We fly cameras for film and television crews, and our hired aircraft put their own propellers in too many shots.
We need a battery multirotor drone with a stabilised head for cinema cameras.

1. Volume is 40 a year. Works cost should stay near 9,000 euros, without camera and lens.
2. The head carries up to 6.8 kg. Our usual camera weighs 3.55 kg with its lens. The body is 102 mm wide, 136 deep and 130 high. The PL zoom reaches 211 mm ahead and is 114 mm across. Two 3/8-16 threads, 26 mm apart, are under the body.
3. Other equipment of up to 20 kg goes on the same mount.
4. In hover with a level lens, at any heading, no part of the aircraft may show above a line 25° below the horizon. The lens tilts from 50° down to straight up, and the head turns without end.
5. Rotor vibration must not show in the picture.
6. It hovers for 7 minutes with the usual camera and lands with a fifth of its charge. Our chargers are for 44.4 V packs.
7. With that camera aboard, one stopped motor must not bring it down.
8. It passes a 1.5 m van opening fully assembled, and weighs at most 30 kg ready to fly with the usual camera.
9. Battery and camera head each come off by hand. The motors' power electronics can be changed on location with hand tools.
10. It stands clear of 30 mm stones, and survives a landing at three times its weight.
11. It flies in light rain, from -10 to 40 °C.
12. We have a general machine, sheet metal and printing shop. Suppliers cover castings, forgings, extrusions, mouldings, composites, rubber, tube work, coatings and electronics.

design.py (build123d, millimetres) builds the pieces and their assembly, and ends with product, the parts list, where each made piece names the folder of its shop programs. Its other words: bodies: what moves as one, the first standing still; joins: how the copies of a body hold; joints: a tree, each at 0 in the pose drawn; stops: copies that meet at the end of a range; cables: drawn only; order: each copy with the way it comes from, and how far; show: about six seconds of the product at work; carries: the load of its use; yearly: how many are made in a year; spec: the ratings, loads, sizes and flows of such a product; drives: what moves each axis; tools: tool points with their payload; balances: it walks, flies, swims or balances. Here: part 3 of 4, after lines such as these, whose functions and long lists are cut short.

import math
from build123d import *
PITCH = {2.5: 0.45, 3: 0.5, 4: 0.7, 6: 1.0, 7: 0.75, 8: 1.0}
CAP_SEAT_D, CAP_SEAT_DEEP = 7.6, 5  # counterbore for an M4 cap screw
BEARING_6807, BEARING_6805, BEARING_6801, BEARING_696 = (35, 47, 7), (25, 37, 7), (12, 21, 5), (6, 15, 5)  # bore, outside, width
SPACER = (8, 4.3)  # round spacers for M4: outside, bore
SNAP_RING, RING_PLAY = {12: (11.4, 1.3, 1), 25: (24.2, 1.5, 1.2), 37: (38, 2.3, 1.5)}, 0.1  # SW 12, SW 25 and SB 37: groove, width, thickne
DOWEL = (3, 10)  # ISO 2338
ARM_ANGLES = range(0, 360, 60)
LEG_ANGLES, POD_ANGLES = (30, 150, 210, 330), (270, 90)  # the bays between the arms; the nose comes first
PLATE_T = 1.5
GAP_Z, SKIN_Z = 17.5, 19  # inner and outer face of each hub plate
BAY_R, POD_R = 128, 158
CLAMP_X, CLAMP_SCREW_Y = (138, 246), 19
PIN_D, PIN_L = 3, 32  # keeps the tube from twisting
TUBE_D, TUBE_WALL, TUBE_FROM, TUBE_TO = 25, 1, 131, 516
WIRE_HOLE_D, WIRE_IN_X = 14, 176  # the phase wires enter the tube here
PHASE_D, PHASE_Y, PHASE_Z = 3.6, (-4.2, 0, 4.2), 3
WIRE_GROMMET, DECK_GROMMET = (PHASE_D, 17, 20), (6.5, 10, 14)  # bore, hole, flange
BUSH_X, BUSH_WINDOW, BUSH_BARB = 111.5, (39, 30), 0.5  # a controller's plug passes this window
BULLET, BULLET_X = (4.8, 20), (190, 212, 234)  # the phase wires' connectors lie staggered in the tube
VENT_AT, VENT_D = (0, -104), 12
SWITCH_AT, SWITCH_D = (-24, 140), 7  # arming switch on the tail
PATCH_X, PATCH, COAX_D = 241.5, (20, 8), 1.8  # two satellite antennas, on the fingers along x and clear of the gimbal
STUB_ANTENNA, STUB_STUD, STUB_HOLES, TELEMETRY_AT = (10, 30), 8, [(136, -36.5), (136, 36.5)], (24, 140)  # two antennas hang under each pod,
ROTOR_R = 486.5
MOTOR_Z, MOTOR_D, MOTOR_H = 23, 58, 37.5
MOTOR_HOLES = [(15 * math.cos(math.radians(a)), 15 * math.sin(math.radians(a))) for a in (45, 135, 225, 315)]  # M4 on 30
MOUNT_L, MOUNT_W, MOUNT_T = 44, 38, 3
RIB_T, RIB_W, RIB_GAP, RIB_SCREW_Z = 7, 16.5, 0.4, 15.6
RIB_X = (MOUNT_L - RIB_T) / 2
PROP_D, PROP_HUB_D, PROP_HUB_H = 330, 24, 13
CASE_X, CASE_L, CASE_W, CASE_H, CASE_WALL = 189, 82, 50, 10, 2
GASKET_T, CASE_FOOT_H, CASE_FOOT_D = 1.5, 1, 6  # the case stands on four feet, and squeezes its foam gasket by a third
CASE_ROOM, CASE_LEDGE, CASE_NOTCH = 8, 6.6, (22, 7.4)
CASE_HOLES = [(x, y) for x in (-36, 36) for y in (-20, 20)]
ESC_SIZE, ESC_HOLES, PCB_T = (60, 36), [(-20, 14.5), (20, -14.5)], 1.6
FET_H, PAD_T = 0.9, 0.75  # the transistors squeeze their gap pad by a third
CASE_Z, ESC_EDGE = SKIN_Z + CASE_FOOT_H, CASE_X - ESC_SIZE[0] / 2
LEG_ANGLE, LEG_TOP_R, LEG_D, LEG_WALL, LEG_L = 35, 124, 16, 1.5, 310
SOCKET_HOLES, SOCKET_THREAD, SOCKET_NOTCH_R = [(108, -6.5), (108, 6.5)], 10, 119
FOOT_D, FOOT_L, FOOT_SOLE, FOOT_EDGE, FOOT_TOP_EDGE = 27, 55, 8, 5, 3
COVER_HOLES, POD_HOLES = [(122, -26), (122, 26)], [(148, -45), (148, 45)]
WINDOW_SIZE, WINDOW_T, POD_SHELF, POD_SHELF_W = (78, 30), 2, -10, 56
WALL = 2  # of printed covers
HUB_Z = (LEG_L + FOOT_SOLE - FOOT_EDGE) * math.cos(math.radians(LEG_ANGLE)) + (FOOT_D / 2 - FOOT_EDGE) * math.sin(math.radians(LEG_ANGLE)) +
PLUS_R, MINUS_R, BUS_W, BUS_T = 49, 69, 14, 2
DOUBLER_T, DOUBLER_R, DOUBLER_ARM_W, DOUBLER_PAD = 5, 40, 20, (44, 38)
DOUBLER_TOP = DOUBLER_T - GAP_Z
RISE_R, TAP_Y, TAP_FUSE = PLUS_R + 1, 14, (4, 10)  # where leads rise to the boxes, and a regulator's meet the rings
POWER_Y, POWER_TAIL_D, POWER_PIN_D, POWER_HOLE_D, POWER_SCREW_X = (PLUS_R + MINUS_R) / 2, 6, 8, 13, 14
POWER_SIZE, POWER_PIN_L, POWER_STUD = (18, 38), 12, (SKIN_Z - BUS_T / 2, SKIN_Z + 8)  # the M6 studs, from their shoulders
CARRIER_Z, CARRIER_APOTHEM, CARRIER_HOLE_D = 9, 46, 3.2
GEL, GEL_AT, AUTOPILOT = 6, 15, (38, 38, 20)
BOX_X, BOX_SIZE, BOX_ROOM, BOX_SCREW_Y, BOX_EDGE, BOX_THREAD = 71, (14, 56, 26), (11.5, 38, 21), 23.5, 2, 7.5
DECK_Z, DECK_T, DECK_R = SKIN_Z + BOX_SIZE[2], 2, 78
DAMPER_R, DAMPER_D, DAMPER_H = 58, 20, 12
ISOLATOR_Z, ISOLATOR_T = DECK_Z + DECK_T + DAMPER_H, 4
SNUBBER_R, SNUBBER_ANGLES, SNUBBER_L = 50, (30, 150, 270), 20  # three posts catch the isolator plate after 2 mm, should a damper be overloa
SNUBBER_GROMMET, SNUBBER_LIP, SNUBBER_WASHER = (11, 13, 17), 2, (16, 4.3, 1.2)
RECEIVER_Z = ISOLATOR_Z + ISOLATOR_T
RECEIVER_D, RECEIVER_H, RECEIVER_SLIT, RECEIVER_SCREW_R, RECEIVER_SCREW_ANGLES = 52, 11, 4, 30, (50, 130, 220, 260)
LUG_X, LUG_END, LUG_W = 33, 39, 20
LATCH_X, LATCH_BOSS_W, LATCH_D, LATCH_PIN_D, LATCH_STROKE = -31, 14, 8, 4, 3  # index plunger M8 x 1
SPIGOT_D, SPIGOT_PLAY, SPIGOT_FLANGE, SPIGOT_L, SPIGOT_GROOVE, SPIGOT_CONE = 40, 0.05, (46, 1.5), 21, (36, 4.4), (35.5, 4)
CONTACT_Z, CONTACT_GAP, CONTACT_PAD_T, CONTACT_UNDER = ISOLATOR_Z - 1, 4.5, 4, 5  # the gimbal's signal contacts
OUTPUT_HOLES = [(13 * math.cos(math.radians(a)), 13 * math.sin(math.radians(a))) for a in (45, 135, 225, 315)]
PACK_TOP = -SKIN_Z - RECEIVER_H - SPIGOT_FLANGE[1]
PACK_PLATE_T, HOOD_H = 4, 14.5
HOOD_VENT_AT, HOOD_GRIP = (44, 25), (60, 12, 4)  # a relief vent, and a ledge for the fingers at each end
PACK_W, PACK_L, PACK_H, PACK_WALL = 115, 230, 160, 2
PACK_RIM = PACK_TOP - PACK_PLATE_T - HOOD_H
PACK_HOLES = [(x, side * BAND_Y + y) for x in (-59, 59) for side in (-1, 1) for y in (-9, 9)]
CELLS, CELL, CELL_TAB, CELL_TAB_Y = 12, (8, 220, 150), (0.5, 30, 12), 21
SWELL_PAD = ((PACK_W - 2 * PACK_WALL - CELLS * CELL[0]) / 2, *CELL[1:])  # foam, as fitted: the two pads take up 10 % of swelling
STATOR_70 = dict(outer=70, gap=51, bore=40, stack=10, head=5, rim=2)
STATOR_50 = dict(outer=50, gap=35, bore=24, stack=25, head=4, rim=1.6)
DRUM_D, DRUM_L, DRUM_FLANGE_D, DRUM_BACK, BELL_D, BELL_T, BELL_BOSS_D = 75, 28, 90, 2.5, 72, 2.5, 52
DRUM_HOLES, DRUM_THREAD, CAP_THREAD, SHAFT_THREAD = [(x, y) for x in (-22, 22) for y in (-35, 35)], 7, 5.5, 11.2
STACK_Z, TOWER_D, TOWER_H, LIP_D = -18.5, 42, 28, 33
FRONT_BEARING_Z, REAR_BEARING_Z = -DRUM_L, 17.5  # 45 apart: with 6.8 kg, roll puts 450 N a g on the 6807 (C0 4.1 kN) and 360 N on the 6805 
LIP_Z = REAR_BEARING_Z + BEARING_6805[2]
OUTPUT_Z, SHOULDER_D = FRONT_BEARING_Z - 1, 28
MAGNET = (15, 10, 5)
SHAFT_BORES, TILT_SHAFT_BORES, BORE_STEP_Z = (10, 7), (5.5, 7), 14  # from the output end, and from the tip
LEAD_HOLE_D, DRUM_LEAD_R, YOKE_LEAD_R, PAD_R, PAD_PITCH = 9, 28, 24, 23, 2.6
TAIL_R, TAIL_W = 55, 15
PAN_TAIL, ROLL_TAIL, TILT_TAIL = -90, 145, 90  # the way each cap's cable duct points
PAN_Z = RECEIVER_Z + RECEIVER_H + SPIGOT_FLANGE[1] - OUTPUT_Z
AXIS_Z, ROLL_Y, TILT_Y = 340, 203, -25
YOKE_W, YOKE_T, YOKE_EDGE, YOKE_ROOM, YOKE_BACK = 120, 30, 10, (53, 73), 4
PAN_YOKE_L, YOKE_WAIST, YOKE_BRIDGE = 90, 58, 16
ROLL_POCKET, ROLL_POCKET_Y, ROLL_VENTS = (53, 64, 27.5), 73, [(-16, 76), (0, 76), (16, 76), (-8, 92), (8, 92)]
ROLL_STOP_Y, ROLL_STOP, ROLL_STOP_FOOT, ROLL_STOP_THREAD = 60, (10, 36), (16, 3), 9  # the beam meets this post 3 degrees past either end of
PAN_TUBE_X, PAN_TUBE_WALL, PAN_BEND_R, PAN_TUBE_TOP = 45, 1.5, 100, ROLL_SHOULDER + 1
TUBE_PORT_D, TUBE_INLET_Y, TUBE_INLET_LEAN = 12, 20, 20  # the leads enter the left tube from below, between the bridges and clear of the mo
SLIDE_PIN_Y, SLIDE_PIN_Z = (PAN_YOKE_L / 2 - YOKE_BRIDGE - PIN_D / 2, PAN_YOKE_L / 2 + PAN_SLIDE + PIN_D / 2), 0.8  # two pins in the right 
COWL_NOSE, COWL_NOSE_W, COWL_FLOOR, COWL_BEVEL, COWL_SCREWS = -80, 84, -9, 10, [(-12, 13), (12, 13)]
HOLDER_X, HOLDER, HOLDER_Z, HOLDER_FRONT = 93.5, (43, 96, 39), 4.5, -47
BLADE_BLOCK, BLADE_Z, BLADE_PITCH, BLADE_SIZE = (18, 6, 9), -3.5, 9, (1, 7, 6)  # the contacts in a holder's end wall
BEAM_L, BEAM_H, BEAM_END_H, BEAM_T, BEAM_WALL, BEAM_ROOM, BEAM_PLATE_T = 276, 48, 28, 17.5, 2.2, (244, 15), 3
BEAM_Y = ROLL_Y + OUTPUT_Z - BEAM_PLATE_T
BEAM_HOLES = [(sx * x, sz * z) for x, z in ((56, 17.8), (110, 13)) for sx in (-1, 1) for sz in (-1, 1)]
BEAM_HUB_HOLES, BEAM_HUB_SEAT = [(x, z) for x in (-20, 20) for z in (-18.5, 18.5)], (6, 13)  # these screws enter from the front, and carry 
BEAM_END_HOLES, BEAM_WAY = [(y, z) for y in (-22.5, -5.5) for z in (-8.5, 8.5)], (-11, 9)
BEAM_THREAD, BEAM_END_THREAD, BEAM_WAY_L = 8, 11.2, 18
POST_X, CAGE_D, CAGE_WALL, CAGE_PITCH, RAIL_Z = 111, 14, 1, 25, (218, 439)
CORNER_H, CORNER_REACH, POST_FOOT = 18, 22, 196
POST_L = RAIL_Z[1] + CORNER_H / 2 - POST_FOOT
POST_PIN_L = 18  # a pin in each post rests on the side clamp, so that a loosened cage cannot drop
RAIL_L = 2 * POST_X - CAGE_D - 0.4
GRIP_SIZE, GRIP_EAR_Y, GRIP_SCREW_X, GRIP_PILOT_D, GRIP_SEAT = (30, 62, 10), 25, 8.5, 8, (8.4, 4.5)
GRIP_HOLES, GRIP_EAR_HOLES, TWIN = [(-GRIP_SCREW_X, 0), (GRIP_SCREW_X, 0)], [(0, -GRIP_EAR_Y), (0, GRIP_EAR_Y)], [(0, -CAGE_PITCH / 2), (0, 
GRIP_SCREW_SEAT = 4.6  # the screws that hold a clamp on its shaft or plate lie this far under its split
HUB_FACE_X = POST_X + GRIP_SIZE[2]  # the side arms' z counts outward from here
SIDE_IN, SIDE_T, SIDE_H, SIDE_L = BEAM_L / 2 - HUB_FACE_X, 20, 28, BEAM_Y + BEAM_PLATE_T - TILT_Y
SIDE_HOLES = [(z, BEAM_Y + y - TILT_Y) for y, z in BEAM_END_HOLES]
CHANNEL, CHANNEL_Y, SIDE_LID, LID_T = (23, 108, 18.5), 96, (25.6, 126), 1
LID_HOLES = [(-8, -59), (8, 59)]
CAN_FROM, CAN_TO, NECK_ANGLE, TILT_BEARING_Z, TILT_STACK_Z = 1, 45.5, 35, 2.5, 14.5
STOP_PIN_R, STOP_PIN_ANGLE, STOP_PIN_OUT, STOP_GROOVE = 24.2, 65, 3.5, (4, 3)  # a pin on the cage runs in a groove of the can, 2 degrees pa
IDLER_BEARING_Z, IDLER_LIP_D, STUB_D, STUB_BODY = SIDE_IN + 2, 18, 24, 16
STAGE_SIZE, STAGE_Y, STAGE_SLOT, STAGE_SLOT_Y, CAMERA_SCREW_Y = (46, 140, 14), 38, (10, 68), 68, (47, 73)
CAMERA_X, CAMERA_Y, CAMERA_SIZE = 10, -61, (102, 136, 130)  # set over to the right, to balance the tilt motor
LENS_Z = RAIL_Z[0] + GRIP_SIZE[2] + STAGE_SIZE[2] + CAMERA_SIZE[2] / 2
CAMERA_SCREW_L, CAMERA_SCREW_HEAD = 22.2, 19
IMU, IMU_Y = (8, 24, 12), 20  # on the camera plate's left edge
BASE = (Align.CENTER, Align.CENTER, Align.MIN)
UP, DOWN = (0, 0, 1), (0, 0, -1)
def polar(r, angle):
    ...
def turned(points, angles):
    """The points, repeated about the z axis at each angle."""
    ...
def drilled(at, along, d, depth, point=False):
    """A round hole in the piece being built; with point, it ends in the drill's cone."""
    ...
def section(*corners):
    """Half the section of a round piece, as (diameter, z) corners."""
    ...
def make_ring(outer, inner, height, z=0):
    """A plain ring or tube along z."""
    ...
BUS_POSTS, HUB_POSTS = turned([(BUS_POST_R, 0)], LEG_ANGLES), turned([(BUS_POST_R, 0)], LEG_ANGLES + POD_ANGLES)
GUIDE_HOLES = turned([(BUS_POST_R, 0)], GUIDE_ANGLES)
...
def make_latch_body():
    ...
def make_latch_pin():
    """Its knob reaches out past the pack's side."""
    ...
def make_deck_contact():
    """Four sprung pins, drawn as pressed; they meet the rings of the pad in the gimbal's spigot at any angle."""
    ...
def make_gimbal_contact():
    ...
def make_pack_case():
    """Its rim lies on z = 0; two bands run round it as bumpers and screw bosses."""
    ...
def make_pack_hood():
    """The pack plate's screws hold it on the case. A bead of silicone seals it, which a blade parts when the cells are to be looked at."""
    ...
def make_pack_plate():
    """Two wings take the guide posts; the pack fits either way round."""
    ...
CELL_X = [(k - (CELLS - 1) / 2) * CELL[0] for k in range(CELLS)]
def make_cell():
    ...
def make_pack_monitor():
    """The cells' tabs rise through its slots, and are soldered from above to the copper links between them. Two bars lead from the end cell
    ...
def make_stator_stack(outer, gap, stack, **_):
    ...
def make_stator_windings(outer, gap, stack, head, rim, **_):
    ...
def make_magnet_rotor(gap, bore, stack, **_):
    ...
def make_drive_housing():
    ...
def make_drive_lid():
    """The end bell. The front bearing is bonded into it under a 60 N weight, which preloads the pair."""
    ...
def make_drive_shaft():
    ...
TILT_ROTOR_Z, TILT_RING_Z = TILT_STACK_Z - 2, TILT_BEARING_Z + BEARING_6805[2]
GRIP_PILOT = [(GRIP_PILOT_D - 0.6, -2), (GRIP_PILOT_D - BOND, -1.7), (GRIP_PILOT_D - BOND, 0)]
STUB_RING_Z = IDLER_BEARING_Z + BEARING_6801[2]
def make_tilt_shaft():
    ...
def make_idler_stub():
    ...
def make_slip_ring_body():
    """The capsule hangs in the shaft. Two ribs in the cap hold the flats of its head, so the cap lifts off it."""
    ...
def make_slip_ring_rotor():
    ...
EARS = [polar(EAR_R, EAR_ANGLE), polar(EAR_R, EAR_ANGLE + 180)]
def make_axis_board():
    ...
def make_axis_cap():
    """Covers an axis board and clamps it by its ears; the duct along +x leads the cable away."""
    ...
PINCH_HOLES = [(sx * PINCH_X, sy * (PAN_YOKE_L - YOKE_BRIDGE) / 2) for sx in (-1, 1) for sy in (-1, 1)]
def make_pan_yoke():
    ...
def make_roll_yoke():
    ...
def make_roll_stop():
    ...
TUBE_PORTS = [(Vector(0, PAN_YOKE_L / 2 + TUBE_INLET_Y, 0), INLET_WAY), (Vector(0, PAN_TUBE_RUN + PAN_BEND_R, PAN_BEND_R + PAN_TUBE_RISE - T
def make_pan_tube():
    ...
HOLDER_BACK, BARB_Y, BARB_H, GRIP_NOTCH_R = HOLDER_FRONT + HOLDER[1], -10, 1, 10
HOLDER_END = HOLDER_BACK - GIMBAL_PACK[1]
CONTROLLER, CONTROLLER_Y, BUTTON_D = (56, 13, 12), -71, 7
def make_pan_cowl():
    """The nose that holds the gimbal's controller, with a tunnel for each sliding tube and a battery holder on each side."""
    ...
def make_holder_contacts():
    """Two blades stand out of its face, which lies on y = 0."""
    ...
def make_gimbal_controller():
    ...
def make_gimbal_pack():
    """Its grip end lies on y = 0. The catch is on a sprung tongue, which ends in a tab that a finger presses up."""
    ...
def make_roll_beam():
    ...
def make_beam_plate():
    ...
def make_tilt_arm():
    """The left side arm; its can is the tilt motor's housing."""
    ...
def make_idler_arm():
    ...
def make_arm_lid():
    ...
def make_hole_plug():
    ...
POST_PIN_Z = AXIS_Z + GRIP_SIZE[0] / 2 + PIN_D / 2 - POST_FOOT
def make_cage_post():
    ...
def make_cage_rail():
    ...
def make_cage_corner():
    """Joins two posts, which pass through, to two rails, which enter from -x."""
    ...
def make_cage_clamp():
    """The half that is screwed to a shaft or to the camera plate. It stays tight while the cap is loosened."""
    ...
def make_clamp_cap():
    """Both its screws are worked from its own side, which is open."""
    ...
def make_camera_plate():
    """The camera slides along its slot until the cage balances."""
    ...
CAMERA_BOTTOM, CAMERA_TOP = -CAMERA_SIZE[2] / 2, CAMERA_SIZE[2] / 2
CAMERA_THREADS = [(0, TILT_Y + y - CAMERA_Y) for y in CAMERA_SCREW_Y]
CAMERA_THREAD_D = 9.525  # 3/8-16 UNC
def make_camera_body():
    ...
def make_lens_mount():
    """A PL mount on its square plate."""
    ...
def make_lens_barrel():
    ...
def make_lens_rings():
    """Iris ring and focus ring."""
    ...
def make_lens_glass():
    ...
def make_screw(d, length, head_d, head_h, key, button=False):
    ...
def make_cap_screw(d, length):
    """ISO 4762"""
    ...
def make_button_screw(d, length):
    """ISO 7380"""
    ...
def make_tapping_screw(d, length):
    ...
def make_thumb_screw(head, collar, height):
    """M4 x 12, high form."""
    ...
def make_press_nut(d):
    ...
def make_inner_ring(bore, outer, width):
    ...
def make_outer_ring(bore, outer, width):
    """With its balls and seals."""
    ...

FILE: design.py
def make_snap_ring(d):
    """For the shaft or the bore of that diameter."""
    groove, width, thick = SNAP_RING[d]
    inner, outer = sorted((groove, groove + math.copysign(2 * width, d - groove)))
    with BuildPart() as ring:
        add(make_ring(outer, inner, thick))
        Box(outer, 0.14 * outer, 3 * thick, align=(Align.MIN, Align.CENTER, Align.CENTER), mode=Mode.SUBTRACT)
    return ring.part


def make_dowel(d, length):
    with BuildPart() as pin:
        Cylinder(d / 2, length, align=BASE)
        chamfer(pin.edges().filter_by(GeomType.CIRCLE), 0.1 * d)
    return pin.part


def make_grommet(bore, hole, flange, sheet, ways=(0,), lip=1):
    with BuildPart() as grommet:
        revolve(section((0, -lip), (flange, -lip), (flange, 0), (hole, 0), (hole, sheet), (flange, sheet), (flange, sheet + lip), (0, sheet + lip)), Axis.Z)
        for y in ways:
            drilled((0, y, -lip), UP, bore, sheet + 2 * lip)
    return grommet.part


def make_cable_bush(hole, length):
    return make_ring(hole - 0.1, hole - 1.7, length)


def make_nut(d, across, height):
    with BuildPart() as nut:
        with BuildSketch():
            RegularPolygon(across / 2, 6, major_radius=False)
            Circle(d / 2, mode=Mode.SUBTRACT)
        extrude(amount=height)
    return nut.part


# ================================================================ places
def spread(places, points, z=0, turn=Rot(0, 0, 0)):
    """Each point, at height z, in each of the places."""
    return [place * Pos(x, y, z) * turn for place in places for x, y in points]


def facing(at, way):
    """A place whose z points that way."""
    return Plane(at, z_dir=way).location


FLIP = Rot(180, 0, 0)
HUB = Pos(0, 0, HUB_Z)
ARMS = [HUB * Rot(0, 0, a) for a in ARM_ANGLES]
SIDES = [arm * side for arm in ARMS for side in (Pos(), FLIP)]  # upper, then lower, of each arm
BAYS, PODS = [HUB * Rot(0, 0, a) for a in LEG_ANGLES], [HUB * Rot(0, 0, a) for a in POD_ANGLES]
CASES = [side * Pos(CASE_X, 0, CASE_Z) for side in SIDES]
MOUNTS = [side * Pos(ROTOR_R, 0, 0) for side in SIDES]
MOTORS = [mount * Pos(0, 0, MOTOR_Z) for mount in MOUNTS]
PROP_Z = MOTOR_Z + MOTOR_H + PROP_HUB_H / 2
BLADE_TURN = 60
LEGS = [bay * Pos(LEG_TOP_R, 0, 0) * Rot(0, -LEG_ANGLE, 0) for bay in BAYS]
BOXES = [arm * Pos(BOX_X, 0, SKIN_Z + BOX_SIZE[2] / 2) for arm in ARMS]
MODULE = (9, 32, 16)
MODULES = [box * Pos(BOX_ROOM[0] - BOX_SIZE[0] / 2 - MODULE[0] / 2, 0, -MODULE[2] / 2) for box in BOXES]
STUB_ANTENNAS = spread(PODS, STUB_HOLES, -SKIN_Z, FLIP) + [HUB * Pos(*TELEMETRY_AT, SKIN_Z)]  # video and control at the nose, control and video at the tail, telemetry
ANTENNA_NUTS = spread(PODS, STUB_HOLES, WALL - GAP_Z) + [HUB * Pos(*TELEMETRY_AT, GAP_Z) * FLIP]
RECEIVERS = [HUB * Pos(0, 0, RECEIVER_Z) * Rot(0, 0, -90), HUB * FLIP * Pos(0, 0, SKIN_Z)]  # payload above, pack below
SPIGOTS = [HUB * Pos(0, 0, PAN_Z + OUTPUT_Z), HUB * Pos(0, 0, PACK_TOP) * FLIP]
LATCHES = spread(RECEIVERS, [(LATCH_X, 0)], RECEIVER_H / 2, Rot(0, -90, 0))
PACK = HUB * Pos(0, 0, PACK_RIM)
PAN = HUB * Pos(0, 0, PAN_Z)
ROLL = HUB * Pos(0, ROLL_Y, AXIS_Z) * Rot(-90, 0, 0)
DRIVES = [PAN, ROLL]
PAN_TUBES = spread([PAN], [(-PAN_TUBE_X, -PAN_YOKE_L / 2), (PAN_TUBE_X, -PAN_YOKE_L / 2)], YOKE_T / 2)
TUBE_BUSHES = [PAN_TUBES[0] * facing(at + out * (TUBE_D / 2 + 0.5), -out) for at, out in TUBE_PORTS]
BEAM = HUB * Pos(0, BEAM_Y, AXIS_Z)
CAGE = HUB * Pos(0, TILT_Y, 0)
TILT, IDLER = CAGE * Pos(-HUB_FACE_X, 0, AXIS_Z) * Rot(0, -90, 0), CAGE * Pos(HUB_FACE_X, 0, AXIS_Z) * Rot(0, 90, 0)
CAPS = [PAN * Pos(0, 0, YOKE_T) * Rot(0, 0, PAN_TAIL), ROLL * Pos(0, 0, YOKE_T) * Rot(0, 0, ROLL_TAIL), TILT * Pos(0, 0, CAN_TO) * Rot(0, 0, TILT_TAIL)]
# Clamps: left, right, under the camera, and a spare one on the upper rails for a taller camera's top plate.
GRIPS = [TILT * Pos(0, 0, -GRIP_SIZE[2]), IDLER * Pos(0, 0, -GRIP_SIZE[2]), CAGE * Pos(CAMERA_X, 0, RAIL_Z[0]), CAGE * Pos(0, 0, RAIL_Z[1]) * FLIP]
GRIP_CAPS = [grip * FLIP for grip in GRIPS]
GRIP_EARS = spread(GRIP_CAPS, GRIP_EAR_HOLES, GRIP_SIZE[2] - GRIP_SEAT[1])
CORNERS = [CAGE * Pos(0, 0, z) * Rot(0, 0, a) * Pos(POST_X, 0, 0) * side for z, side in zip(RAIL_Z, (Pos(), FLIP)) for a in (0, 180)]

POST_PAIRS = [CAGE * Pos(x, 0, 0) for x in (POST_X, -POST_X)]
CAMERA = HUB * Pos(CAMERA_X, CAMERA_Y, LENS_Z)
LENS = CAMERA * Rot(90, 0, 0)
IMU_PLACE = GRIPS[2] * Pos(-(STAGE_SIZE[0] + IMU[0]) / 2, IMU_Y, GRIP_SIZE[2] + 0.5)

if __name__ == "__main__":
    button_m3x8, button_m4x8, panel_nut = make_button_screw(3, 8), make_button_screw(4, 8), make_nut(SWITCH_D, 10, 2)
    tapping, module, radar = make_tapping_screw(2.9, 9.5), make_block(*MODULE), make_block(8, 28, 20)
    copies = lambda piece, places: [place * piece for place in places]
    assembly = Compound(children=[
        HUB * Pos(0, 0, -SKIN_Z) * make_bottom_plate(),  # Bottom plate-1
        HUB * Pos(0, 0, GAP_Z) * make_top_plate(),  # Top plate-1
        HUB * Pos(0, 0, -GAP_Z) * make_doubler(),  # Doubler-1
        *copies(make_ring(*SPACER, GAP_Z - DOUBLER_TOP), spread([HUB], HUB_POSTS, DOUBLER_TOP)),  # Hub spacer
        *copies(make_press_nut(4), spread([HUB], HUB_NUTS, -SKIN_Z, FLIP)),  # Press nut
        *copies(make_button_screw(4, 40), spread([HUB], HUB_NUTS, SKIN_Z)),  # Hub screw
        *copies(make_guide_post(), spread([HUB], GUIDE_HOLES, -SKIN_Z, FLIP)),  # Guide post
        *copies(make_button_screw(4, 45), spread([HUB], GUIDE_HOLES, SKIN_Z)),  # Guide screw
        *copies(make_arm_clamp(), spread(SIDES, [(x, 0) for x in CLAMP_X])),  # Arm clamp
        *copies(make_arm_tube(), ARMS),  # Arm tube
        *copies(make_ring(PIN_D, PIN_D - 1.2, PIN_L), spread(ARMS, [(CLAMP_X[0], 0)], -PIN_L / 2)),  # Tube pin
        *copies(make_tube_plug(TUBE_D, TUBE_WALL, 4), spread(ARMS, [(TUBE_TO, 0)], 0, Rot(0, 90, 0))),  # Tube plug
        *copies(make_motor_mount(), MOUNTS),  # Motor mount
        *copies(make_cap_screw(3, 25), spread(MOUNTS, [(-RIB_X, RIB_W), (RIB_X, RIB_W)], -RIB_SCREW_Z, Rot(-90, 0, 0))),  # Mount screw
        *copies(make_motor_base(), MOTORS),  # Motor base
        *copies(make_motor_stator(), MOTORS),  # Motor stator
        *copies(make_motor_bearings(), MOTORS),  # Motor bearings
        *copies(make_motor_bell(), MOTORS),  # Motor bell
        *copies(make_magnet_ring(), MOTORS),  # Motor magnet ring
        *copies(button_m4x8, spread(MOTORS, MOTOR_HOLES, -MOUNT_T, FLIP)),  # Motor screw
        *copies(make_propeller(-1), spread(ARMS, [(ROTOR_R, 0)], PROP_Z, Rot(0, 0, BLADE_TURN))),  # Upper propeller
        *copies(make_propeller(1), spread(ARMS, [(ROTOR_R, 0)], -PROP_Z, Rot(0, 0, BLADE_TURN))),  # Lower propeller
        *copies(make_spinner(), spread(MOTORS, [(0, 0)], MOTOR_H + PROP_HUB_H)),  # Spinner nut
        *copies(make_controller_case(), CASES),  # Controller case
        *copies(make_case_gasket(), spread(CASES, [(0, 0)], -CASE_FOOT_H)),  # Case gasket
        *copies(make_lead_seal(), spread(CASES, [(-CASE_L / 2, 0)], CASE_NOTCH[1] / 2, Rot(0, 90, 90))),  # Lead seal
        *copies(make_block(48, 16, PAD_T), spread(CASES, [(0, 0)], CASE_ROOM - PAD_T)),  # Thermal pad
        *copies(make_speed_controller(), spread(CASES, [(0, 0)], CASE_LEDGE)),  # Speed controller
        *copies(make_button_screw(2.5, 5), spread(CASES, ESC_HOLES, CASE_LEDGE - PCB_T, FLIP)),  # Controller screw
        *copies(make_cap_screw(3, 14), spread(CASES, CASE_HOLES, CASE_H)),  # Case screw
        *copies(make_press_nut(3), spread(CASES, CASE_HOLES, GAP_Z - CASE_Z, FLIP)),  # Case nut
        *copies(make_wire_bush(), spread(SIDES, [(BUSH_X, 0)], SKIN_Z)),  # Wire bush
        *copies(make_grommet(*WIRE_GROMMET, PLATE_T, PHASE_Y), spread(SIDES, [(WIRE_IN_X, 0)], GAP_Z)),  # Wire grommet
        *copies(make_ring(BULLET[0], PHASE_D, BULLET[1]), spread(SIDES, list(zip(BULLET_X, PHASE_Y)), PHASE_Z, Rot(0, 90, 0))),  # Phase connector
        *copies(make_leg_socket(), BAYS),  # Leg socket
        *copies(make_button_screw(4, 10), spread(BAYS, SOCKET_HOLES, SKIN_Z) + spread(BAYS, SOCKET_HOLES, -SKIN_Z, FLIP)),  # Socket screw
        *copies(make_ring(LEG_D, LEG_D - 2 * LEG_WALL, LEG_L), spread(LEGS, [(0, 0)], -LEG_L)),  # Leg
        *copies(make_foot(), spread(LEGS, [(0, 0)], -LEG_L - FOOT_SOLE)),  # Foot
        *copies(make_side_cover(), BAYS),  # Side cover
        *copies(make_pod(), PODS),  # Pod
        *copies(make_pod_window(), spread(PODS, [(POD_R - WINDOW_T, 0)], 0, Rot(0, 90, 90))),  # Pod window
        *copies(tapping, spread(BAYS, COVER_HOLES, -SKIN_Z, FLIP) + spread(PODS, POD_HOLES, -SKIN_Z, FLIP)),  # Cover screw
        PODS[0] * Pos(137, 16, POD_SHELF) * make_pilot_camera(),  # Pilot camera-1
        *copies(radar, spread(PODS, [(148, -14)], POD_SHELF)),  # Radar
        HUB * Pos(*VENT_AT, -SKIN_Z) * make_vent(),  # Vent-1
        HUB * Pos(*SWITCH_AT, SKIN_Z) * make_arming_switch(),  # Arming switch-1
        HUB * Pos(*SWITCH_AT, SKIN_Z) * panel_nut,  # Switch nut-1
        *copies(make_antenna(*PATCH), spread(ARMS[0::3], [(PATCH_X, 0)], SKIN_Z)),  # Satellite antenna
        *copies(make_stub_antenna(), STUB_ANTENNAS),  # Radio antenna
        *copies(panel_nut, ANTENNA_NUTS),  # Antenna nut
        HUB * make_bus_carrier(),  # Bus carrier-1
        HUB * Pos(0, 0, -BUS_T / 2) * make_plus_ring(),  # Plus ring-1
        HUB * Pos(0, 0, -BUS_T / 2) * make_minus_ring(),  # Minus ring-1
        *copies(tapping, spread(BAYS, [(PLUS_R, 0), (MINUS_R, 0)], BUS_T / 2)),  # Ring screw
        *copies(make_branch_socket(), SIDES),  # Branch socket
        *copies(make_branch_plug(), SIDES),  # Branch plug
        *copies(make_dowel(*TAP_FUSE), spread(ARMS[0::3], [(RISE_R, TAP_Y)], BUS_T / 2)),  # Tap fuse
        *copies(make_power_plug(), spread([HUB], [(0, -POWER_Y), (0, POWER_Y)], -SKIN_Z)),  # Power plug
        *copies(make_button_screw(3, 12), spread([HUB], POWER_SCREWS, DOUBLER_TOP)),  # Power plug screw
        *copies(make_nut(6, 10, 5.2), spread([HUB], POWER_HOLES, BUS_T / 2)),  # Bus nut
        HUB * Pos(0, 0, CARRIER_Z) * make_carrier_board(),  # Carrier board-1
        *copies(tapping, spread([HUB], BOARD_POSTS, CARRIER_Z + PCB_T)),  # Board screw
        *copies(make_block(GEL, GEL, GEL), spread([HUB], turned([(GEL_AT, GEL_AT)], range(0, 360, 90)), CARRIER_Z + PCB_T)),  # Gel block
        HUB * Pos(0, 0, CARRIER_Z + PCB_T + GEL) * make_block(*AUTOPILOT, 2),  # Autopilot-1
        *copies(make_deck_box(), BOXES),  # Deck box
        *copies(module, MODULES[0::3]),  # Regulator
        MODULES[1] * module,  # Control receiver-1
        MODULES[2] * module,  # Satellite receiver-1
        MODULES[4] * module,  # Video transmitter-1
        MODULES[5] * module,  # Telemetry radio-1
        HUB * Pos(0, 0, SKIN_Z + BOX_SIZE[2] / 2) * make_deck_collar(),  # Deck collar-1
        HUB * Pos(0, 0, DECK_Z) * make_deck_plate(),  # Deck plate-1
        *copies(button_m3x8, spread([HUB], BOX_HOLES, GAP_Z, FLIP)),  # Box screw
        *copies(button_m3x8, spread([HUB], BOX_HOLES, DECK_Z + DECK_T)),  # Deck screw
        *copies(make_damper(), spread([HUB], DAMPER_HOLES, DECK_Z + DECK_T)),  # Damper
        *copies(make_button_screw(4, 6), spread([HUB], DAMPER_HOLES, DECK_Z, FLIP)),  # Damper screw
        *copies(button_m4x8, spread([HUB], DAMPER_HOLES, RECEIVER_Z)),  # Isolator screw
        *copies(make_ring(SPACER[0], 4, SNUBBER_L), spread([HUB], SNUBBER_HOLES, DECK_Z + DECK_T)),  # Snubber post
        *copies(make_grommet(*SNUBBER_GROMMET, ISOLATOR_T, lip=SNUBBER_LIP), spread([HUB], SNUBBER_HOLES, ISOLATOR_Z)),  # Snubber grommet
        *copies(make_ring(*SNUBBER_WASHER), spread([HUB], SNUBBER_HOLES, DECK_Z + DECK_T + SNUBBER_L)),  # Snubber washer
        *copies(make_button_screw(4, 10), spread([HUB], SNUBBER_HOLES, DECK_Z, FLIP) + spread([HUB], SNUBBER_HOLES, DECK_Z + DECK_T + SNUBBER_L + SNUBBER_WASHER[2])),  # Snubber screw
        HUB * Pos(0, 0, ISOLATOR_Z) * make_isolator_plate(),  # Isolator plate-1
        HUB * Pos(0, 0, DECK_Z) * make_grommet(*DECK_GROMMET, DECK_T),  # Deck grommet-1
        HUB * Pos(0, 0, ISOLATOR_Z) * make_contact_cup(),  # Contact cup-1
        HUB * Pos(0, 0, CONTACT_Z) * make_deck_contact(),  # Deck contact-1
        HUB * Pos(0, 0, CONTACT_Z + CONTACT_GAP) * make_gimbal_contact(),  # Gimbal contact-1
        *copies(make_receiver(), RECEIVERS),  # Receiver
        *copies(make_button_screw(4, 12), spread(RECEIVERS[:1], RECEIVER_HOLES, -ISOLATOR_T, FLIP)),  # Receiver screw
        *copies(make_button_screw(4, 16), spread(RECEIVERS[1:], RECEIVER_HOLES, -PLATE_T - DOUBLER_T, FLIP)),  # Doubler screw
        *copies(make_clamp_lever(), spread(RECEIVERS, [(LUG_X, -LUG_W / 2)], RECEIVER_H / 2, Rot(90, 0, 0))),  # Clamp lever
        *copies(make_latch_body(), LATCHES),  # Latch body
        *copies(make_latch_pin(), LATCHES),  # Latch pin
        *copies(make_spigot(), SPIGOTS),  # Spigot
        *copies(make_cap_screw(4, 25), spread(SPIGOTS[:1], OUTPUT_HOLES, CAP_SEAT_DEEP - SPIGOT_L, FLIP)),  # Pan spigot screw
        *copies(make_cap_screw(4, 20), spread(SPIGOTS[1:], OUTPUT_HOLES, CAP_SEAT_DEEP - SPIGOT_L, FLIP)),  # Pack spigot screw
        PACK * make_pack_case(),  # Pack case-1
        PACK * make_pack_hood(),  # Pack hood-1
        PACK * Pos(0, 0, HOOD_H) * make_pack_plate(),  # Pack plate-1
        *copies(make_tapping_screw(3.5, 32), spread([PACK], PACK_HOLES, HOOD_H + PACK_PLATE_T)),  # Pack screw
        *copies(make_cell(), spread([PACK], [(x, 0) for x in CELL_X], PACK_WALL - PACK_H)),  # Cell
        *copies(make_block(*SWELL_PAD), spread([PACK], [(s * (CELLS * CELL[0] + SWELL_PAD[0]) / 2, 0) for s in (-1, 1)], PACK_WALL - PACK_H)),  # Swell pad
        PACK * Pos(*HOOD_VENT_AT, HOOD_H) * FLIP * make_vent(),  # Pack vent-1
        PACK * make_pack_monitor(),  # Pack monitor-1
        *copies(make_power_socket(), spread([PACK], [(0, -POWER_Y), (0, POWER_Y)], PCB_T)),  # Power socket
        *copies(make_drive_housing(), DRIVES),  # Drive housing
        *copies(make_drive_lid(), spread(DRIVES, [(0, 0)], -DRUM_L)),  # Drive lid
        *copies(make_drive_shaft(), DRIVES),  # Drive shaft
        *copies(make_stator_stack(**STATOR_70), spread(DRIVES, [(0, 0)], STACK_Z)),  # Drive stator
        *copies(make_stator_windings(**STATOR_70), spread(DRIVES, [(0, 0)], STACK_Z)),  # Drive windings
        *copies(make_magnet_rotor(**STATOR_70), spread(DRIVES, [(0, 0)], STACK_Z)),  # Drive rotor
        *copies(make_outer_ring(*BEARING_6805), BEARINGS := spread(DRIVES, [(0, 0)], REAR_BEARING_Z) + [TILT * Pos(0, 0, TILT_BEARING_Z)]),  # Bearing outer ring
        *copies(make_inner_ring(*BEARING_6805), BEARINGS),  # Bearing inner ring
        *copies(make_outer_ring(*BEARING_6807), spread(DRIVES, [(0, 0)], FRONT_BEARING_Z)),  # Front outer ring
        *copies(make_inner_ring(*BEARING_6807), spread(DRIVES, [(0, 0)], FRONT_BEARING_Z)),  # Front inner ring
        *copies(make_snap_ring(BEARING_6805[1]), spread(DRIVES, [(0, 0)], REAR_BEARING_Z - SNAP_RING[BEARING_6805[1]][2])),  # Bore ring
        *copies(make_snap_ring(BEARING_6805[0]), spread(DRIVES, [(0, 0)], LIP_Z) + [TILT * Pos(0, 0, TILT_RING_Z)]),  # Shaft ring
        *copies(make_cap_screw(3, 8), spread(DRIVES, DRUM_HOLES, -DRUM_BACK, FLIP)),  # Housing screw
        *copies(make_ring(*MAGNET), CAPS),  # Encoder magnet
        *copies(make_axis_board(), CAPS),  # Axis board
        *copies(make_axis_cap(), CAPS),  # Axis cap
        *copies(make_cap_screw(2.5, 10), spread(CAPS, EARS, 5.6)),  # Cap screw
        PAN * Rot(0, 0, PAN_TAIL) * make_slip_ring_body(),  # Slip ring body-1
        PAN * make_slip_ring_rotor(),  # Slip ring rotor-1
        PAN * make_pan_yoke(),  # Pan yoke-1
        *copies(make_cap_screw(4, 25), spread([PAN], PINCH_HOLES, YOKE_T)),  # Pinch screw
        *copies(make_pan_tube(), PAN_TUBES),  # Pan tube
        *copies(make_ring(PIN_D, PIN_D - 1.2, PIN_L), spread([PAN], [(PAN_TUBE_X, y) for y in SLIDE_PIN_Y], SLIDE_PIN_Z)),  # Slide pin
        *copies(make_tube_plug(TUBE_D, PAN_TUBE_WALL, 4), spread([ROLL], [(-PAN_TUBE_X, -PAN_TUBE_TOP), (PAN_TUBE_X, -PAN_TUBE_TOP)], YOKE_T / 2, Rot(90, 0, 0)) + [tube * Rot(90, 0, 0) for tube in PAN_TUBES]),  # Pan tube plug
        *copies(make_cable_bush(TUBE_PORT_D, 5), TUBE_BUSHES),  # Tube cable bush
        ROLL * make_roll_yoke(),  # Roll yoke-1
        ROLL * Pos(0, ROLL_STOP_Y, 0) * FLIP * make_roll_stop(),  # Roll stop-1
        ROLL * Pos(0, ROLL_STOP_Y, YOKE_T - ROLL_POCKET[2]) * make_cap_screw(4, 10),  # Stop screw-1
        PAN * make_pan_cowl(),  # Pan cowl-1
        *copies(make_cap_screw(4, 12), [PAN * facing((x, -PAN_YOKE_L / 2 - 4, z), (0, -1, 0)) for x, z in COWL_SCREWS]),  # Cowl screw
        PAN * Pos(0, CONTROLLER_Y, COWL_FLOOR + WALL) * make_gimbal_controller(),  # Gimbal controller-1
        *copies(make_gimbal_pack(), spread([PAN], [(-HOLDER_X, HOLDER_BACK), (HOLDER_X, HOLDER_BACK)], HOLDER_Z)),  # Gimbal pack
        *copies(make_holder_contacts(), spread([PAN], [(-HOLDER_X, HOLDER_END), (HOLDER_X, HOLDER_END)], BLADE_Z)),  # Holder contacts
        ROLL * Pos(0, 0, OUTPUT_Z - BEAM_PLATE_T) * make_beam_plate(),  # Beam plate-1
        *copies(make_cap_screw(4, 12), spread([ROLL], OUTPUT_HOLES, OUTPUT_Z - BEAM_PLATE_T, FLIP)),  # Output screw
        BEAM * make_roll_beam(),  # Roll beam-1
        *copies(make_button_screw(3, 10), spread([ROLL], BEAM_HOLES, OUTPUT_Z)),  # Beam screw
        *copies(make_cap_screw(3, 16), spread([ROLL], BEAM_HUB_HOLES, OUTPUT_Z - BEAM_PLATE_T - BEAM_HUB_SEAT[1], FLIP)),  # Beam hub screw
        ROLL * Pos(0, 0, OUTPUT_Z - BEAM_PLATE_T - 0.5) * make_cable_bush(SHAFT_BORES[0], 12),  # Shaft cable bush-1
        BEAM * facing((-BEAM_L / 2, BEAM_WAY[0], 0), (1, 0, 0)) * make_cable_bush(BEAM_WAY[1], BEAM_WAY_L),  # Beam cable bush-1
        TILT * Pos(0, TAIL_R, CAN_TO) * FLIP * make_cable_bush(LEAD_HOLE_D, 12),  # Arm cable bush-1
        GRIPS[0] * Pos(0, 0, -GRIP_SIZE[2]) * make_cable_bush(GRIP_PILOT_D, 2 * GRIP_SIZE[2] + GRIP_PILOT[0][1]),  # Cage cable bush-1
        TILT * make_tilt_arm(),  # Tilt arm-1
        IDLER * make_idler_arm(),  # Idler arm-1
        *copies(make_arm_lid(), spread([TILT, IDLER], [(0, CHANNEL_Y)], SIDE_IN)),  # Arm lid
        *copies(make_button_screw(2.5, 5), spread([TILT, IDLER], [(x, CHANNEL_Y + y) for x, y in LID_HOLES], SIDE_IN, FLIP)),  # Lid screw
        *copies(make_cap_screw(4, 25), spread([TILT, IDLER], SIDE_HOLES, SIDE_IN + SIDE_T - CAP_SEAT_DEEP)),  # Side arm screw
        TILT * make_tilt_shaft(),  # Tilt shaft-1
        TILT * Pos(0, 0, TILT_STACK_Z) * make_stator_stack(**STATOR_50),  # Tilt stator-1
        TILT * Pos(0, 0, TILT_STACK_Z) * make_stator_windings(**STATOR_50),  # Tilt windings-1
        TILT * Pos(0, 0, TILT_STACK_Z) * make_magnet_rotor(**STATOR_50),  # Tilt rotor-1
        IDLER * make_idler_stub(),  # Idler stub-1
        IDLER * Pos(0, 0, IDLER_BEARING_Z) * make_outer_ring(*BEARING_6801),  # Idler outer ring-1
        IDLER * Pos(0, 0, IDLER_BEARING_Z) * make_inner_ring(*BEARING_6801),  # Idler inner ring-1
        IDLER * Pos(0, 0, STUB_RING_Z) * make_snap_ring(BEARING_6801[0]),  # Stub ring-1
        IDLER * Pos(0, 0, SIDE_IN + SIDE_T) * make_hole_plug(),  # Hole plug-1
        *copies(make_cage_corner(), CORNERS),  # Cage corner
        *copies(make_cage_post(), spread(POST_PAIRS, TWIN, POST_FOOT)),  # Cage post
        *copies(make_ring(PIN_D, PIN_D - 1.2, POST_PIN_L, -POST_PIN_L / 2), spread(POST_PAIRS, TWIN, POST_FOOT + POST_PIN_Z, Rot(0, 90, 0))),  # Post pin
        *copies(make_tube_plug(CAGE_D, CAGE_WALL, 2), spread(POST_PAIRS, TWIN, POST_FOOT + POST_L) + spread(POST_PAIRS, TWIN, POST_FOOT, FLIP)),  # Post plug
        *copies(make_cage_rail(), spread([CAGE * Pos(-RAIL_L / 2, 0, z) for z in RAIL_Z], TWIN, 0, Rot(0, 90, 0))),  # Cage rail
        *copies(make_cage_clamp(), GRIPS),  # Cage clamp
        *copies(make_clamp_cap(), GRIP_CAPS),  # Clamp cap
        *copies(make_thumb_screw(16, 6, 9.5), GRIP_EARS[:4]),  # Clamp knob
        *copies(make_cap_screw(4, 12), GRIP_EARS[4:7]),  # Ear screw
        GRIP_EARS[7] * make_thumb_screw(22, 9, 17),  # Thumb screw-1
        TILT * Pos(*polar(STOP_PIN_R, STOP_PIN_ANGLE), STOP_PIN_OUT - DOWEL[1]) * make_dowel(*DOWEL),  # Stop pin-1
        *copies(make_cap_screw(4, 14), spread(GRIPS[:3], GRIP_HOLES, GRIP_SCREW_SEAT, FLIP)),  # Clamp screw

        IMU_PLACE * make_block(*IMU, 1),  # Inertial sensor-1
        GRIPS[2] * Pos(0, 0, GRIP_SIZE[2]) * make_camera_plate(),  # Camera plate-1
        *copies(make_screw(CAMERA_THREAD_D, CAMERA_SCREW_L, CAMERA_SCREW_HEAD, 4, 5), spread([CAMERA], CAMERA_THREADS, CAMERA_BOTTOM - STAGE_SIZE[2], FLIP)),  # Camera screw
        CAMERA * make_camera_body(),  # Camera body-1
        LENS * make_lens_mount(),  # Lens mount-1
        LENS * make_lens_barrel(),  # Lens barrel-1
        LENS * make_lens_rings(),  # Lens rings-1
        LENS * make_lens_glass(),  # Lens glass-1
    ])

# ================================================================ product
def named(name, *numbers):
    return [f"{name}-{n}" for n in numbers]


def every(name, count):
    return named(name, *range(1, count + 1))


def share(name, k, each=1):
    """The copies that belong to the k-th of several like groups, counted from 0."""
    return named(name, *range(k * each + 1, (k + 1) * each + 1))


def point(place, *at):
    return [round(v, 3) + 0.0 for v in (place * Pos(*at)).position]


def way(place, *along):
    return [round(v, 5) + 0.0 for v in ((place * Pos(*along)).position - place.position).normalized()]


def thread(d, start, end, male=False, **more):
    return {"male": male, "d": d, "pitch": PITCH[d], "from": list(start), "to": list(end), **more}


def made(name, material, finish, **more):
    return {name: {"folder": name.lower().replace(" ", "_"), "material": material, "finish": finish, **more}}


def bought(name, sold_as, material=None, finish=None, grams=None, **more):
    given = {"material": material, "finish": finish, "grams": grams}
    return {name: {"bought": sold_as, **{word: value for word, value in given.items() if value}, **more}}


def screws(sold_as, *names):
    return {name: {"bought": sold_as, "finish": "blackened steel"} for name in names}


AL, HARD_AL, SHEET_AL = "aluminium 6061-T6", "aluminium 7075-T6", "aluminium 5052-H32"
BLACK, CARBON, NYLON = "black anodised", "#202226 paint", "black plastic"
ROTOR_MOTOR = "brushless outrunner motor 5020, 350 KV, 1.5 N m steady, 50 V 100 A 4300 W, shaft M6 left-hand"
DRIVE_MOTOR = "frameless torque motor 70 x 10, 24 V 1.8 A, 0.75 N m, 2.1 N m peak"
TILT_MOTOR = "frameless torque motor 50 x 25, 24 V 1.8 A, 0.75 N m, 2.1 N m peak"
CINEMA_CAMERA = "cinema camera with PL zoom lens, 24 V 60 W"
SLIP_RING = "capsule slip ring 6.5 mm, 6 ways, 48 V 2 A"
FRONT_BEARING = "ball bearing 6807-2RS, 35 x 47 x 7"
SPRING_PIN = "slotted spring pin ISO 8752 3 x {}, heavy duty"
LATCH = "index plunger M8 x 1, pin 4, stroke 3, spring 5 to 12 N, long knob"

PIECES = {
    **made("Bottom plate", HARD_AL, CARBON), **made("Top plate", HARD_AL, CARBON), **made("Doubler", HARD_AL, BLACK), **made("Guide post", HARD_AL, BLACK), **made("Wire bush", "PA12", NYLON),
    **made("Arm clamp", AL, BLACK), **made("Arm tube", HARD_AL, CARBON), **made("Motor mount", AL, "aluminium"),
    **made("Controller case", AL, BLACK), **made("Case gasket", "foam", "black rubber"), **made("Lead seal", "rubber EPDM", "black rubber"),
    **made("Leg socket", AL, BLACK), **made("Leg", HARD_AL, CARBON), **made("Foot", "rubber EPDM", "black rubber"),
    **made("Side cover", "PA12", NYLON), **made("Pod", "PA12", NYLON), **made("Pod window", "acrylic", "#15181c plastic"),
    **made("Bus carrier", "PA12", NYLON), **made("Plus ring", "copper", "tin"), **made("Minus ring", "copper", "tin"), **made("Carrier board", "FR4", "green plastic"),
    **made("Deck box", AL, BLACK), **made("Deck collar", "PA12", NYLON), **made("Deck plate", HARD_AL, CARBON), **made("Isolator plate", HARD_AL, CARBON),
    **made("Receiver", HARD_AL, BLACK), **made("Spigot", AL, BLACK), **made("Contact cup", "PA12", NYLON),
    **made("Pack case", "PA12", NYLON), **made("Pack hood", "PA12", NYLON), **made("Pack plate", HARD_AL, CARBON),
    **made("Drive housing", AL, BLACK), **made("Drive lid", AL, BLACK), **made("Drive shaft", HARD_AL, "aluminium"),
    **made("Axis board", "FR4", "green plastic"), **made("Axis cap", "PA12", NYLON),
    **made("Pan yoke", AL, BLACK), **made("Pan tube", AL, CARBON), **made("Roll yoke", AL, BLACK), **made("Pan cowl", "PA12", NYLON),
    **made("Roll stop", AL, BLACK), **made("Beam plate", HARD_AL, BLACK), **made("Roll beam", AL, BLACK), **made("Tilt arm", AL, BLACK), **made("Idler arm", AL, BLACK), **made("Arm lid", SHEET_AL, BLACK),
    **made("Tilt shaft", HARD_AL, "aluminium"), **made("Idler stub", AL, BLACK),
    **made("Cage corner", AL, BLACK), **made("Cage post", HARD_AL, CARBON), **made("Cage rail", HARD_AL, CARBON), **made("Cage clamp", HARD_AL, BLACK), **made("Clamp cap", HARD_AL, BLACK),
    **made("Camera plate", AL, BLACK),

    **bought("Motor base", ROTOR_MOTOR, "aluminium", BLACK, 28, threads=[thread(4, (x, y, 0), (x, y, MOTOR_BASE_T)) for x, y in MOTOR_HOLES]),
    **bought("Motor stator", ROTOR_MOTOR, "copper", "copper", 173), **bought("Motor bearings", ROTOR_MOTOR, "steel", "steel", 8),
    **bought("Motor bell", ROTOR_MOTOR, "aluminium", "aluminium", 31, threads=[thread(6, (0, 0, MOTOR_H + PROP_HUB_H - 2), (0, 0, MOTOR_H + PROP_HUB_H + 9), male=True, left=True)]),
    **bought("Motor magnet ring", ROTOR_MOTOR, "steel", "blackened steel", 72),
    **bought("Upper propeller", "three-blade propeller 13 x 12, clockwise, bore 6", "PA6-GF30", NYLON, 38.6),
    **bought("Lower propeller", "three-blade propeller 13 x 12, anticlockwise, bore 6", "PA6-GF30", NYLON, 38.6),
    **bought("Spinner nut", "self-locking spinner nut M6 left-hand, serrated face, tightened to 4 N m", "aluminium", "aluminium", 5, threads=[thread(6, (0, 0, 0), (0, 0, 10.5), left=True)]),
    **bought("Speed controller", "brushless speed controller board, 60 V 120 A, with current limit and leads", "FR4", "green plastic", 35),
    **bought("Branch socket", "keyed two-pole socket, 5 mm contacts, with solder tails, 60 V 120 A", "PA6", "yellow plastic", 9),
    **bought("Branch plug", "keyed two-pole plug, 5 mm contacts, 60 V 120 A", "PA6", "yellow plastic", 5),
    **bought("Phase connector", "bullet connector pair 4 mm in its sleeve, 100 A", "brass", "black rubber", 1.3),
    **bought("Tap fuse", "wire-ended fuse 4 x 10, 2 A 125 V", "ceramic", "white plastic", 0.4),
    **bought("Thermal pad", "soft thermal gap pad 48 x 16 x 0.75, 6 W/mK", "silicone", "grey rubber", 1.5),
    **bought("Tube plug", "tube end plug or cap, plug for tube dia. 25 x 1-2.5", "PA6", NYLON, 2.9),
    **bought("Pan tube plug", "tube end plug for tube 25 x 1.5", "PA6", NYLON, 2.9), **bought("Post plug", "tube end plug for tube 14 x 1", "PA6", NYLON, 1),
    **bought("Wire grommet", "sealing grommet for three wires of 3.6, hole 17, sheet 1.5", "rubber", "black rubber", 1),
    **bought("Deck grommet", "rubber grommet, hole 10, bore 6.5, sheet 2", "rubber", "black rubber", 0.4),
    **bought("Beam cable bush", "nylon cable bush for hole 9, 18 long", "PA6", NYLON, 0.3), **bought("Arm cable bush", "nylon cable bush for hole 9, 12 long", "PA6", NYLON, 0.3),
    **bought("Cage cable bush", "nylon cable bush for hole 8, 18 long", "PA6", NYLON, 0.3), **bought("Shaft cable bush", "nylon cable bush for hole 10, 12 long", "PA6", NYLON, 0.3),
    **bought("Tube cable bush", "nylon cable bush for hole 12, 5 long", "PA6", NYLON, 0.15),
    **bought("Tube pin", SPRING_PIN.format(PIN_L), "spring steel", "blackened steel", 1.1), **bought("Slide pin", SPRING_PIN.format(PIN_L), "spring steel", "blackened steel", 1.1),
    **bought("Post pin", SPRING_PIN.format(POST_PIN_L), "spring steel", "blackened steel", 0.6),
    **bought("Hub spacer", "aluminium round spacer M4 x 30, plain, outside 8", "aluminium", "aluminium", 2.9),
    **bought("Snubber post", "aluminium round spacer M4 x 20, threaded, outside 8", "aluminium", "aluminium", 2.1, threads=[thread(4, (0, 0, 0), (0, 0, SNUBBER_L))]),
    **bought("Snubber grommet", "rubber grommet, hole 13, bore 11, sheet 4", "rubber", "black rubber", 0.8),
    **bought("Snubber washer", "large or penny washer M4, 16 x 1.2", "steel", "blackened steel", 1.8),
    **bought("Pilot camera", "pilot's video camera 19 x 19, 5 V 0.2 A", "ABS", NYLON, 9),
    **bought("Radar", "60 GHz obstacle radar module, 5 V 0.2 A", "ABS", NYLON, 8),
    **bought("Vent", "membrane vent plug 12 mm, IP67", "PA6", NYLON, 1), **bought("Pack vent", "membrane vent plug 12 mm for batteries, IP67, opens fully at 0.1 bar", "PA6", NYLON, 1),
    **bought("Arming switch", "latching two-pole panel push switch 7 mm, sealed, gold contacts, 24 V 1 A", "brass", "stainless steel", 4, threads=[thread(SWITCH_D, (0, 0, -PLATE_T), (0, 0, 3), male=True)]),
    **bought("Switch nut", "panel nut M7 x 0.75", "brass", "nickel", 0.7, threads=[thread(SWITCH_D, (0, 0, 0), (0, 0, 2))]),
    **bought("Antenna nut", "panel nut M7 x 0.75", "brass", "nickel", 0.7, threads=[thread(SWITCH_D, (0, 0, 0), (0, 0, 2))]),
    **bought("Satellite antenna", "active GNSS patch antenna 20 mm, self-adhesive", "ABS", NYLON, 7),
    **bought("Radio antenna", "panel-mount stub antenna 10 x 30 with coaxial lead, for the band of its radio", "ABS", NYLON, 5, threads=[thread(SWITCH_D, (0, 0, 0), (0, 0, -STUB_STUD), male=True)]),
    **bought("Power plug", "blind-mate plug, two 8 mm pins and four data pins, floating, on M6 studs, 60 V 300 A, 600 A peak", "PA6", NYLON, 28,
             threads=[thread(3, (x, 0, 0), (x, 0, -7)) for x in (-POWER_SCREW_X, POWER_SCREW_X)]
             + [thread(6, (0, r - POWER_Y, POWER_STUD[0]), (0, r - POWER_Y, POWER_STUD[1]), male=True) for r in (PLUS_R, MINUS_R)]),
    **bought("Power socket", "touch-proof anti-spark blind-mate socket, two 8 mm and four data contacts, all sunk, 60 V 300 A, 600 A peak", "PA6", NYLON, 28),
    **bought("Gel block", "self-adhesive damping gel block 6 x 6 x 6", "silicone", "grey rubber", 0.3),
    **bought("Autopilot", "autopilot module with three inertial sensors, barometer and compass, 5 V 0.6 A", "aluminium", "orange paint", 35),
    **bought("Regulator", "step-down regulator module, 60 V in, 5.3 V 5 A out, fused", "FR4", NYLON, 10),
    **bought("Control receiver", "radio control receiver 2.4 GHz, two antennas, 5 V 0.1 A", "ABS", NYLON, 6),
    **bought("Satellite receiver", "GNSS receiver module with heading from two antennas, 5 V 0.1 A", "ABS", NYLON, 6),
    **bought("Video transmitter", "video transmitter 5.8 GHz, two antennas, 5 V 1 A", "aluminium", BLACK, 12),
    **bought("Telemetry radio", "telemetry radio 868 MHz, 5 V 0.5 A", "ABS", NYLON, 8),
    **bought("Damper", "silicone vibration mount 20 x 12, two tapped holes M4", "silicone", "black rubber", 7,
             threads=[thread(4, (0, 0, 0), (0, 0, 5)), thread(4, (0, 0, DAMPER_H), (0, 0, DAMPER_H - 5))]),
    **bought("Clamp lever", "over-centre cam lever with stud M4 x 20, lever 45 mm, stroke 1 mm, 1.5 kN", "aluminium", BLACK, 10, threads=[thread(4, (0, 0, 0), (0, 0, -LUG_W), male=True)]),
    **bought("Latch body", LATCH, "stainless steel 303", "blackened steel", 10, threads=[thread(LATCH_D, (0, 0, 0), (0, 0, -10), male=True)]),
    **bought("Latch pin", LATCH, "stainless steel 303", "blackened steel", 7),
    **bought("Deck contact", "four-pole spring-pin connector, panel hole 10, 24 V 1 A", "PA6", NYLON, 1.5),
    **bought("Gimbal contact", "four-ring contact pad 16 mm for spring pins, 24 V 1 A", "FR4", "gold", 1.5),
    **bought("Thumb screw", "knurled thumb screw M4 x 12, high form, head 22", "aluminium", BLACK, 9, threads=[thread(4, (0, 0, 0), (0, 0, -12), male=True)]),
    **bought("Clamp knob", "knurled thumb screw M4 x 12, with collar, head 16 x 9.5", "stainless steel 303", "blackened steel", 8.7, threads=[thread(4, (0, 0, 0), (0, 0, -12), male=True)]),
    **bought("Cell", "lithium polymer pouch cell 8 x 220 x 150, 3.7 V 32 Ah, 25 C, 40 C for 10 s", "aluminium", "aluminium", 593),
    **bought("Swell pad", "foam compression pad 220 x 150 x 10, self-adhesive", "foam", "grey rubber", 20),
    **bought("Pack monitor", "tab board for 12 cells with copper links and bars, fuses, shunts, thermistors, balancer, charge protection and CAN gauge, 60 V 400 A, 1200 A for 10 s",
             "FR4", "green plastic", 310),
    **bought("Drive stator", DRIVE_MOTOR, "steel", "steel", 89.2), **bought("Drive windings", DRIVE_MOTOR, "copper", "copper", 102.9), **bought("Drive rotor", DRIVE_MOTOR, "steel", "steel", 71.6),
    **bought("Tilt stator", TILT_MOTOR, "steel", "steel", 124), **bought("Tilt windings", TILT_MOTOR, "copper", "copper", 47), **bought("Tilt rotor", TILT_MOTOR, "steel", "steel", 80),
    **bought("Bearing outer ring", "BEARING 6805"), **bought("Bearing inner ring", "BEARING 6805"),
    **bought("Idler outer ring", "BEARING 6801"), **bought("Idler inner ring", "BEARING 6801"),
    **bought("Front outer ring", FRONT_BEARING, "steel", "steel", 18), **bought("Front inner ring", FRONT_BEARING, "steel", "steel", 10),
    **bought("Bore ring", "snap ring SB 37, a retaining clip for bores", "spring steel", "steel", 2.8, flexible=True),
    **bought("Shaft ring", "snap ring SW 25, a retaining clip for shafts", "spring steel", "steel", 1.1, flexible=True),
    **bought("Stub ring", "snap ring SW 12, a retaining clip for shafts", "spring steel", "steel", 0.4, flexible=True),
    **bought("Encoder magnet", "ring magnet 15 x 10 x 5, magnetised across, neodymium", "neodymium", "nickel", 3.68),
    **bought("Slip ring body", SLIP_RING, "ABS", NYLON, 3), **bought("Slip ring rotor", SLIP_RING, "brass", "brass", 1),
    **bought("Gimbal controller", "three-axis gimbal controller with radio, video converter, switch and four outputs fused at 6 A, on spring terminals, 26 V 20 A", "ABS", NYLON, 22),
    **bought("Gimbal pack", "slide-in lithium polymer battery with sprung catch and release tab, protection and thermistor, 22.2 V 1.8 Ah 20 A", "ABS", NYLON, 250),
    **bought("Holder contacts", "two-blade battery connector, 30 V 20 A, with leads", "PA6", NYLON, 2),
    **bought("Inertial sensor", "RS-485 inertial sensor with its own regulator, 9 to 36 V, 0.02 A", "ABS", NYLON, 5),
    **bought("Hole plug", "hole plug 21 mm, domed head 24", "PA6", NYLON, 1),
    **bought("Camera body", CINEMA_CAMERA, "aluminium", "black paint", 2500,
             threads=[{"male": False, "d": CAMERA_THREAD_D, "pitch": 1.588, "from": [x, y, CAMERA_BOTTOM], "to": [x, y, CAMERA_BOTTOM + 9]} for x, y in CAMERA_THREADS]),
    **bought("Lens mount", CINEMA_CAMERA, "stainless steel", "stainless steel", 90), **bought("Lens barrel", CINEMA_CAMERA, "aluminium", "black paint", 760),
    **bought("Lens rings", CINEMA_CAMERA, "aluminium", "#d8454a paint", 80), **bought("Lens glass", CINEMA_CAMERA, "glass", "#e6eaf2 plastic", 120),
    **bought("Camera screw", "camera screw 3/8-16 x 7/8, hexagon socket", "stainless steel 303", "stainless steel", 20,
             threads=[{"male": True, "d": CAMERA_THREAD_D, "pitch": 1.588, "from": [0, 0, 0], "to": [0, 0, -CAMERA_SCREW_L]}]),
    **bought("Press nut", "CLINCH M4"), **bought("Case nut", "CLINCH M3"), **bought("Bus nut", "ISO4032 M6"), **bought("Stop pin", "ISO2338 3x10"),
    # Every screw and nut in a metal thread is set with medium threadlocker, but for those that balance the camera.
    **screws("ISO7380 M2.5x5", "Controller screw", "Lid screw"), **screws("ISO7380 M3x8", "Box screw", "Deck screw"), **screws("ISO7380 M3x10", "Beam screw"), **screws("ISO7380 M3x12", "Power plug screw"),
    **screws("ISO7380 M4x6", "Damper screw"), **screws("ISO7380 M4x8", "Motor screw", "Isolator screw"), **screws("ISO7380 M4x10", "Socket screw", "Snubber screw"),
    **screws("ISO7380 M4x12", "Receiver screw"), **screws("ISO7380 M4x16", "Doubler screw"), **screws("ISO7380 M4x40", "Hub screw"), **screws("ISO7380 M4x45", "Guide screw"),
    **screws("ISO4762 M2.5x10", "Cap screw"), **screws("ISO4762 M3x8", "Housing screw"), **screws("ISO4762 M3x14", "Case screw"), **screws("ISO4762 M3x16", "Beam hub screw"),
    **screws("ISO4762 M3x25", "Mount screw"), **screws("ISO4762 M4x10", "Stop screw"),
    **screws("ISO4762 M4x12", "Cowl screw", "Output screw", "Ear screw"), **screws("ISO4762 M4x14", "Clamp screw"), **screws("ISO4762 M4x20", "Pack spigot screw"),
    **screws("ISO4762 M4x25", "Side arm screw", "Pan spigot screw", "Pinch screw"),
    **screws("TAPPING 2.9x9.5", "Cover screw", "Ring screw", "Board screw"), **screws("TAPPING 3.5x32", "Pack screw"),
}

# ---------------------------------------------------------------- bodies and joints
ROTORS = [f"{level} rotor {i + 1}" for i in range(len(ARMS)) for level in ("upper", "lower")]
PROPELLERS = [f"{level} propeller-{i + 1}" for i in range(len(ARMS)) for level in ("Upper", "Lower")]


def drive_outside(k):
    names = "Drive housing", "Drive lid", "Drive stator", "Drive windings", "Bearing outer ring", "Front outer ring", "Bore ring"
    return [f"{name}-{k + 1}" for name in names] + share("Housing screw", k, 4)


def axis_head(k):
    return share("Axis board", k) + share("Axis cap", k) + share("Cap screw", k, 2)
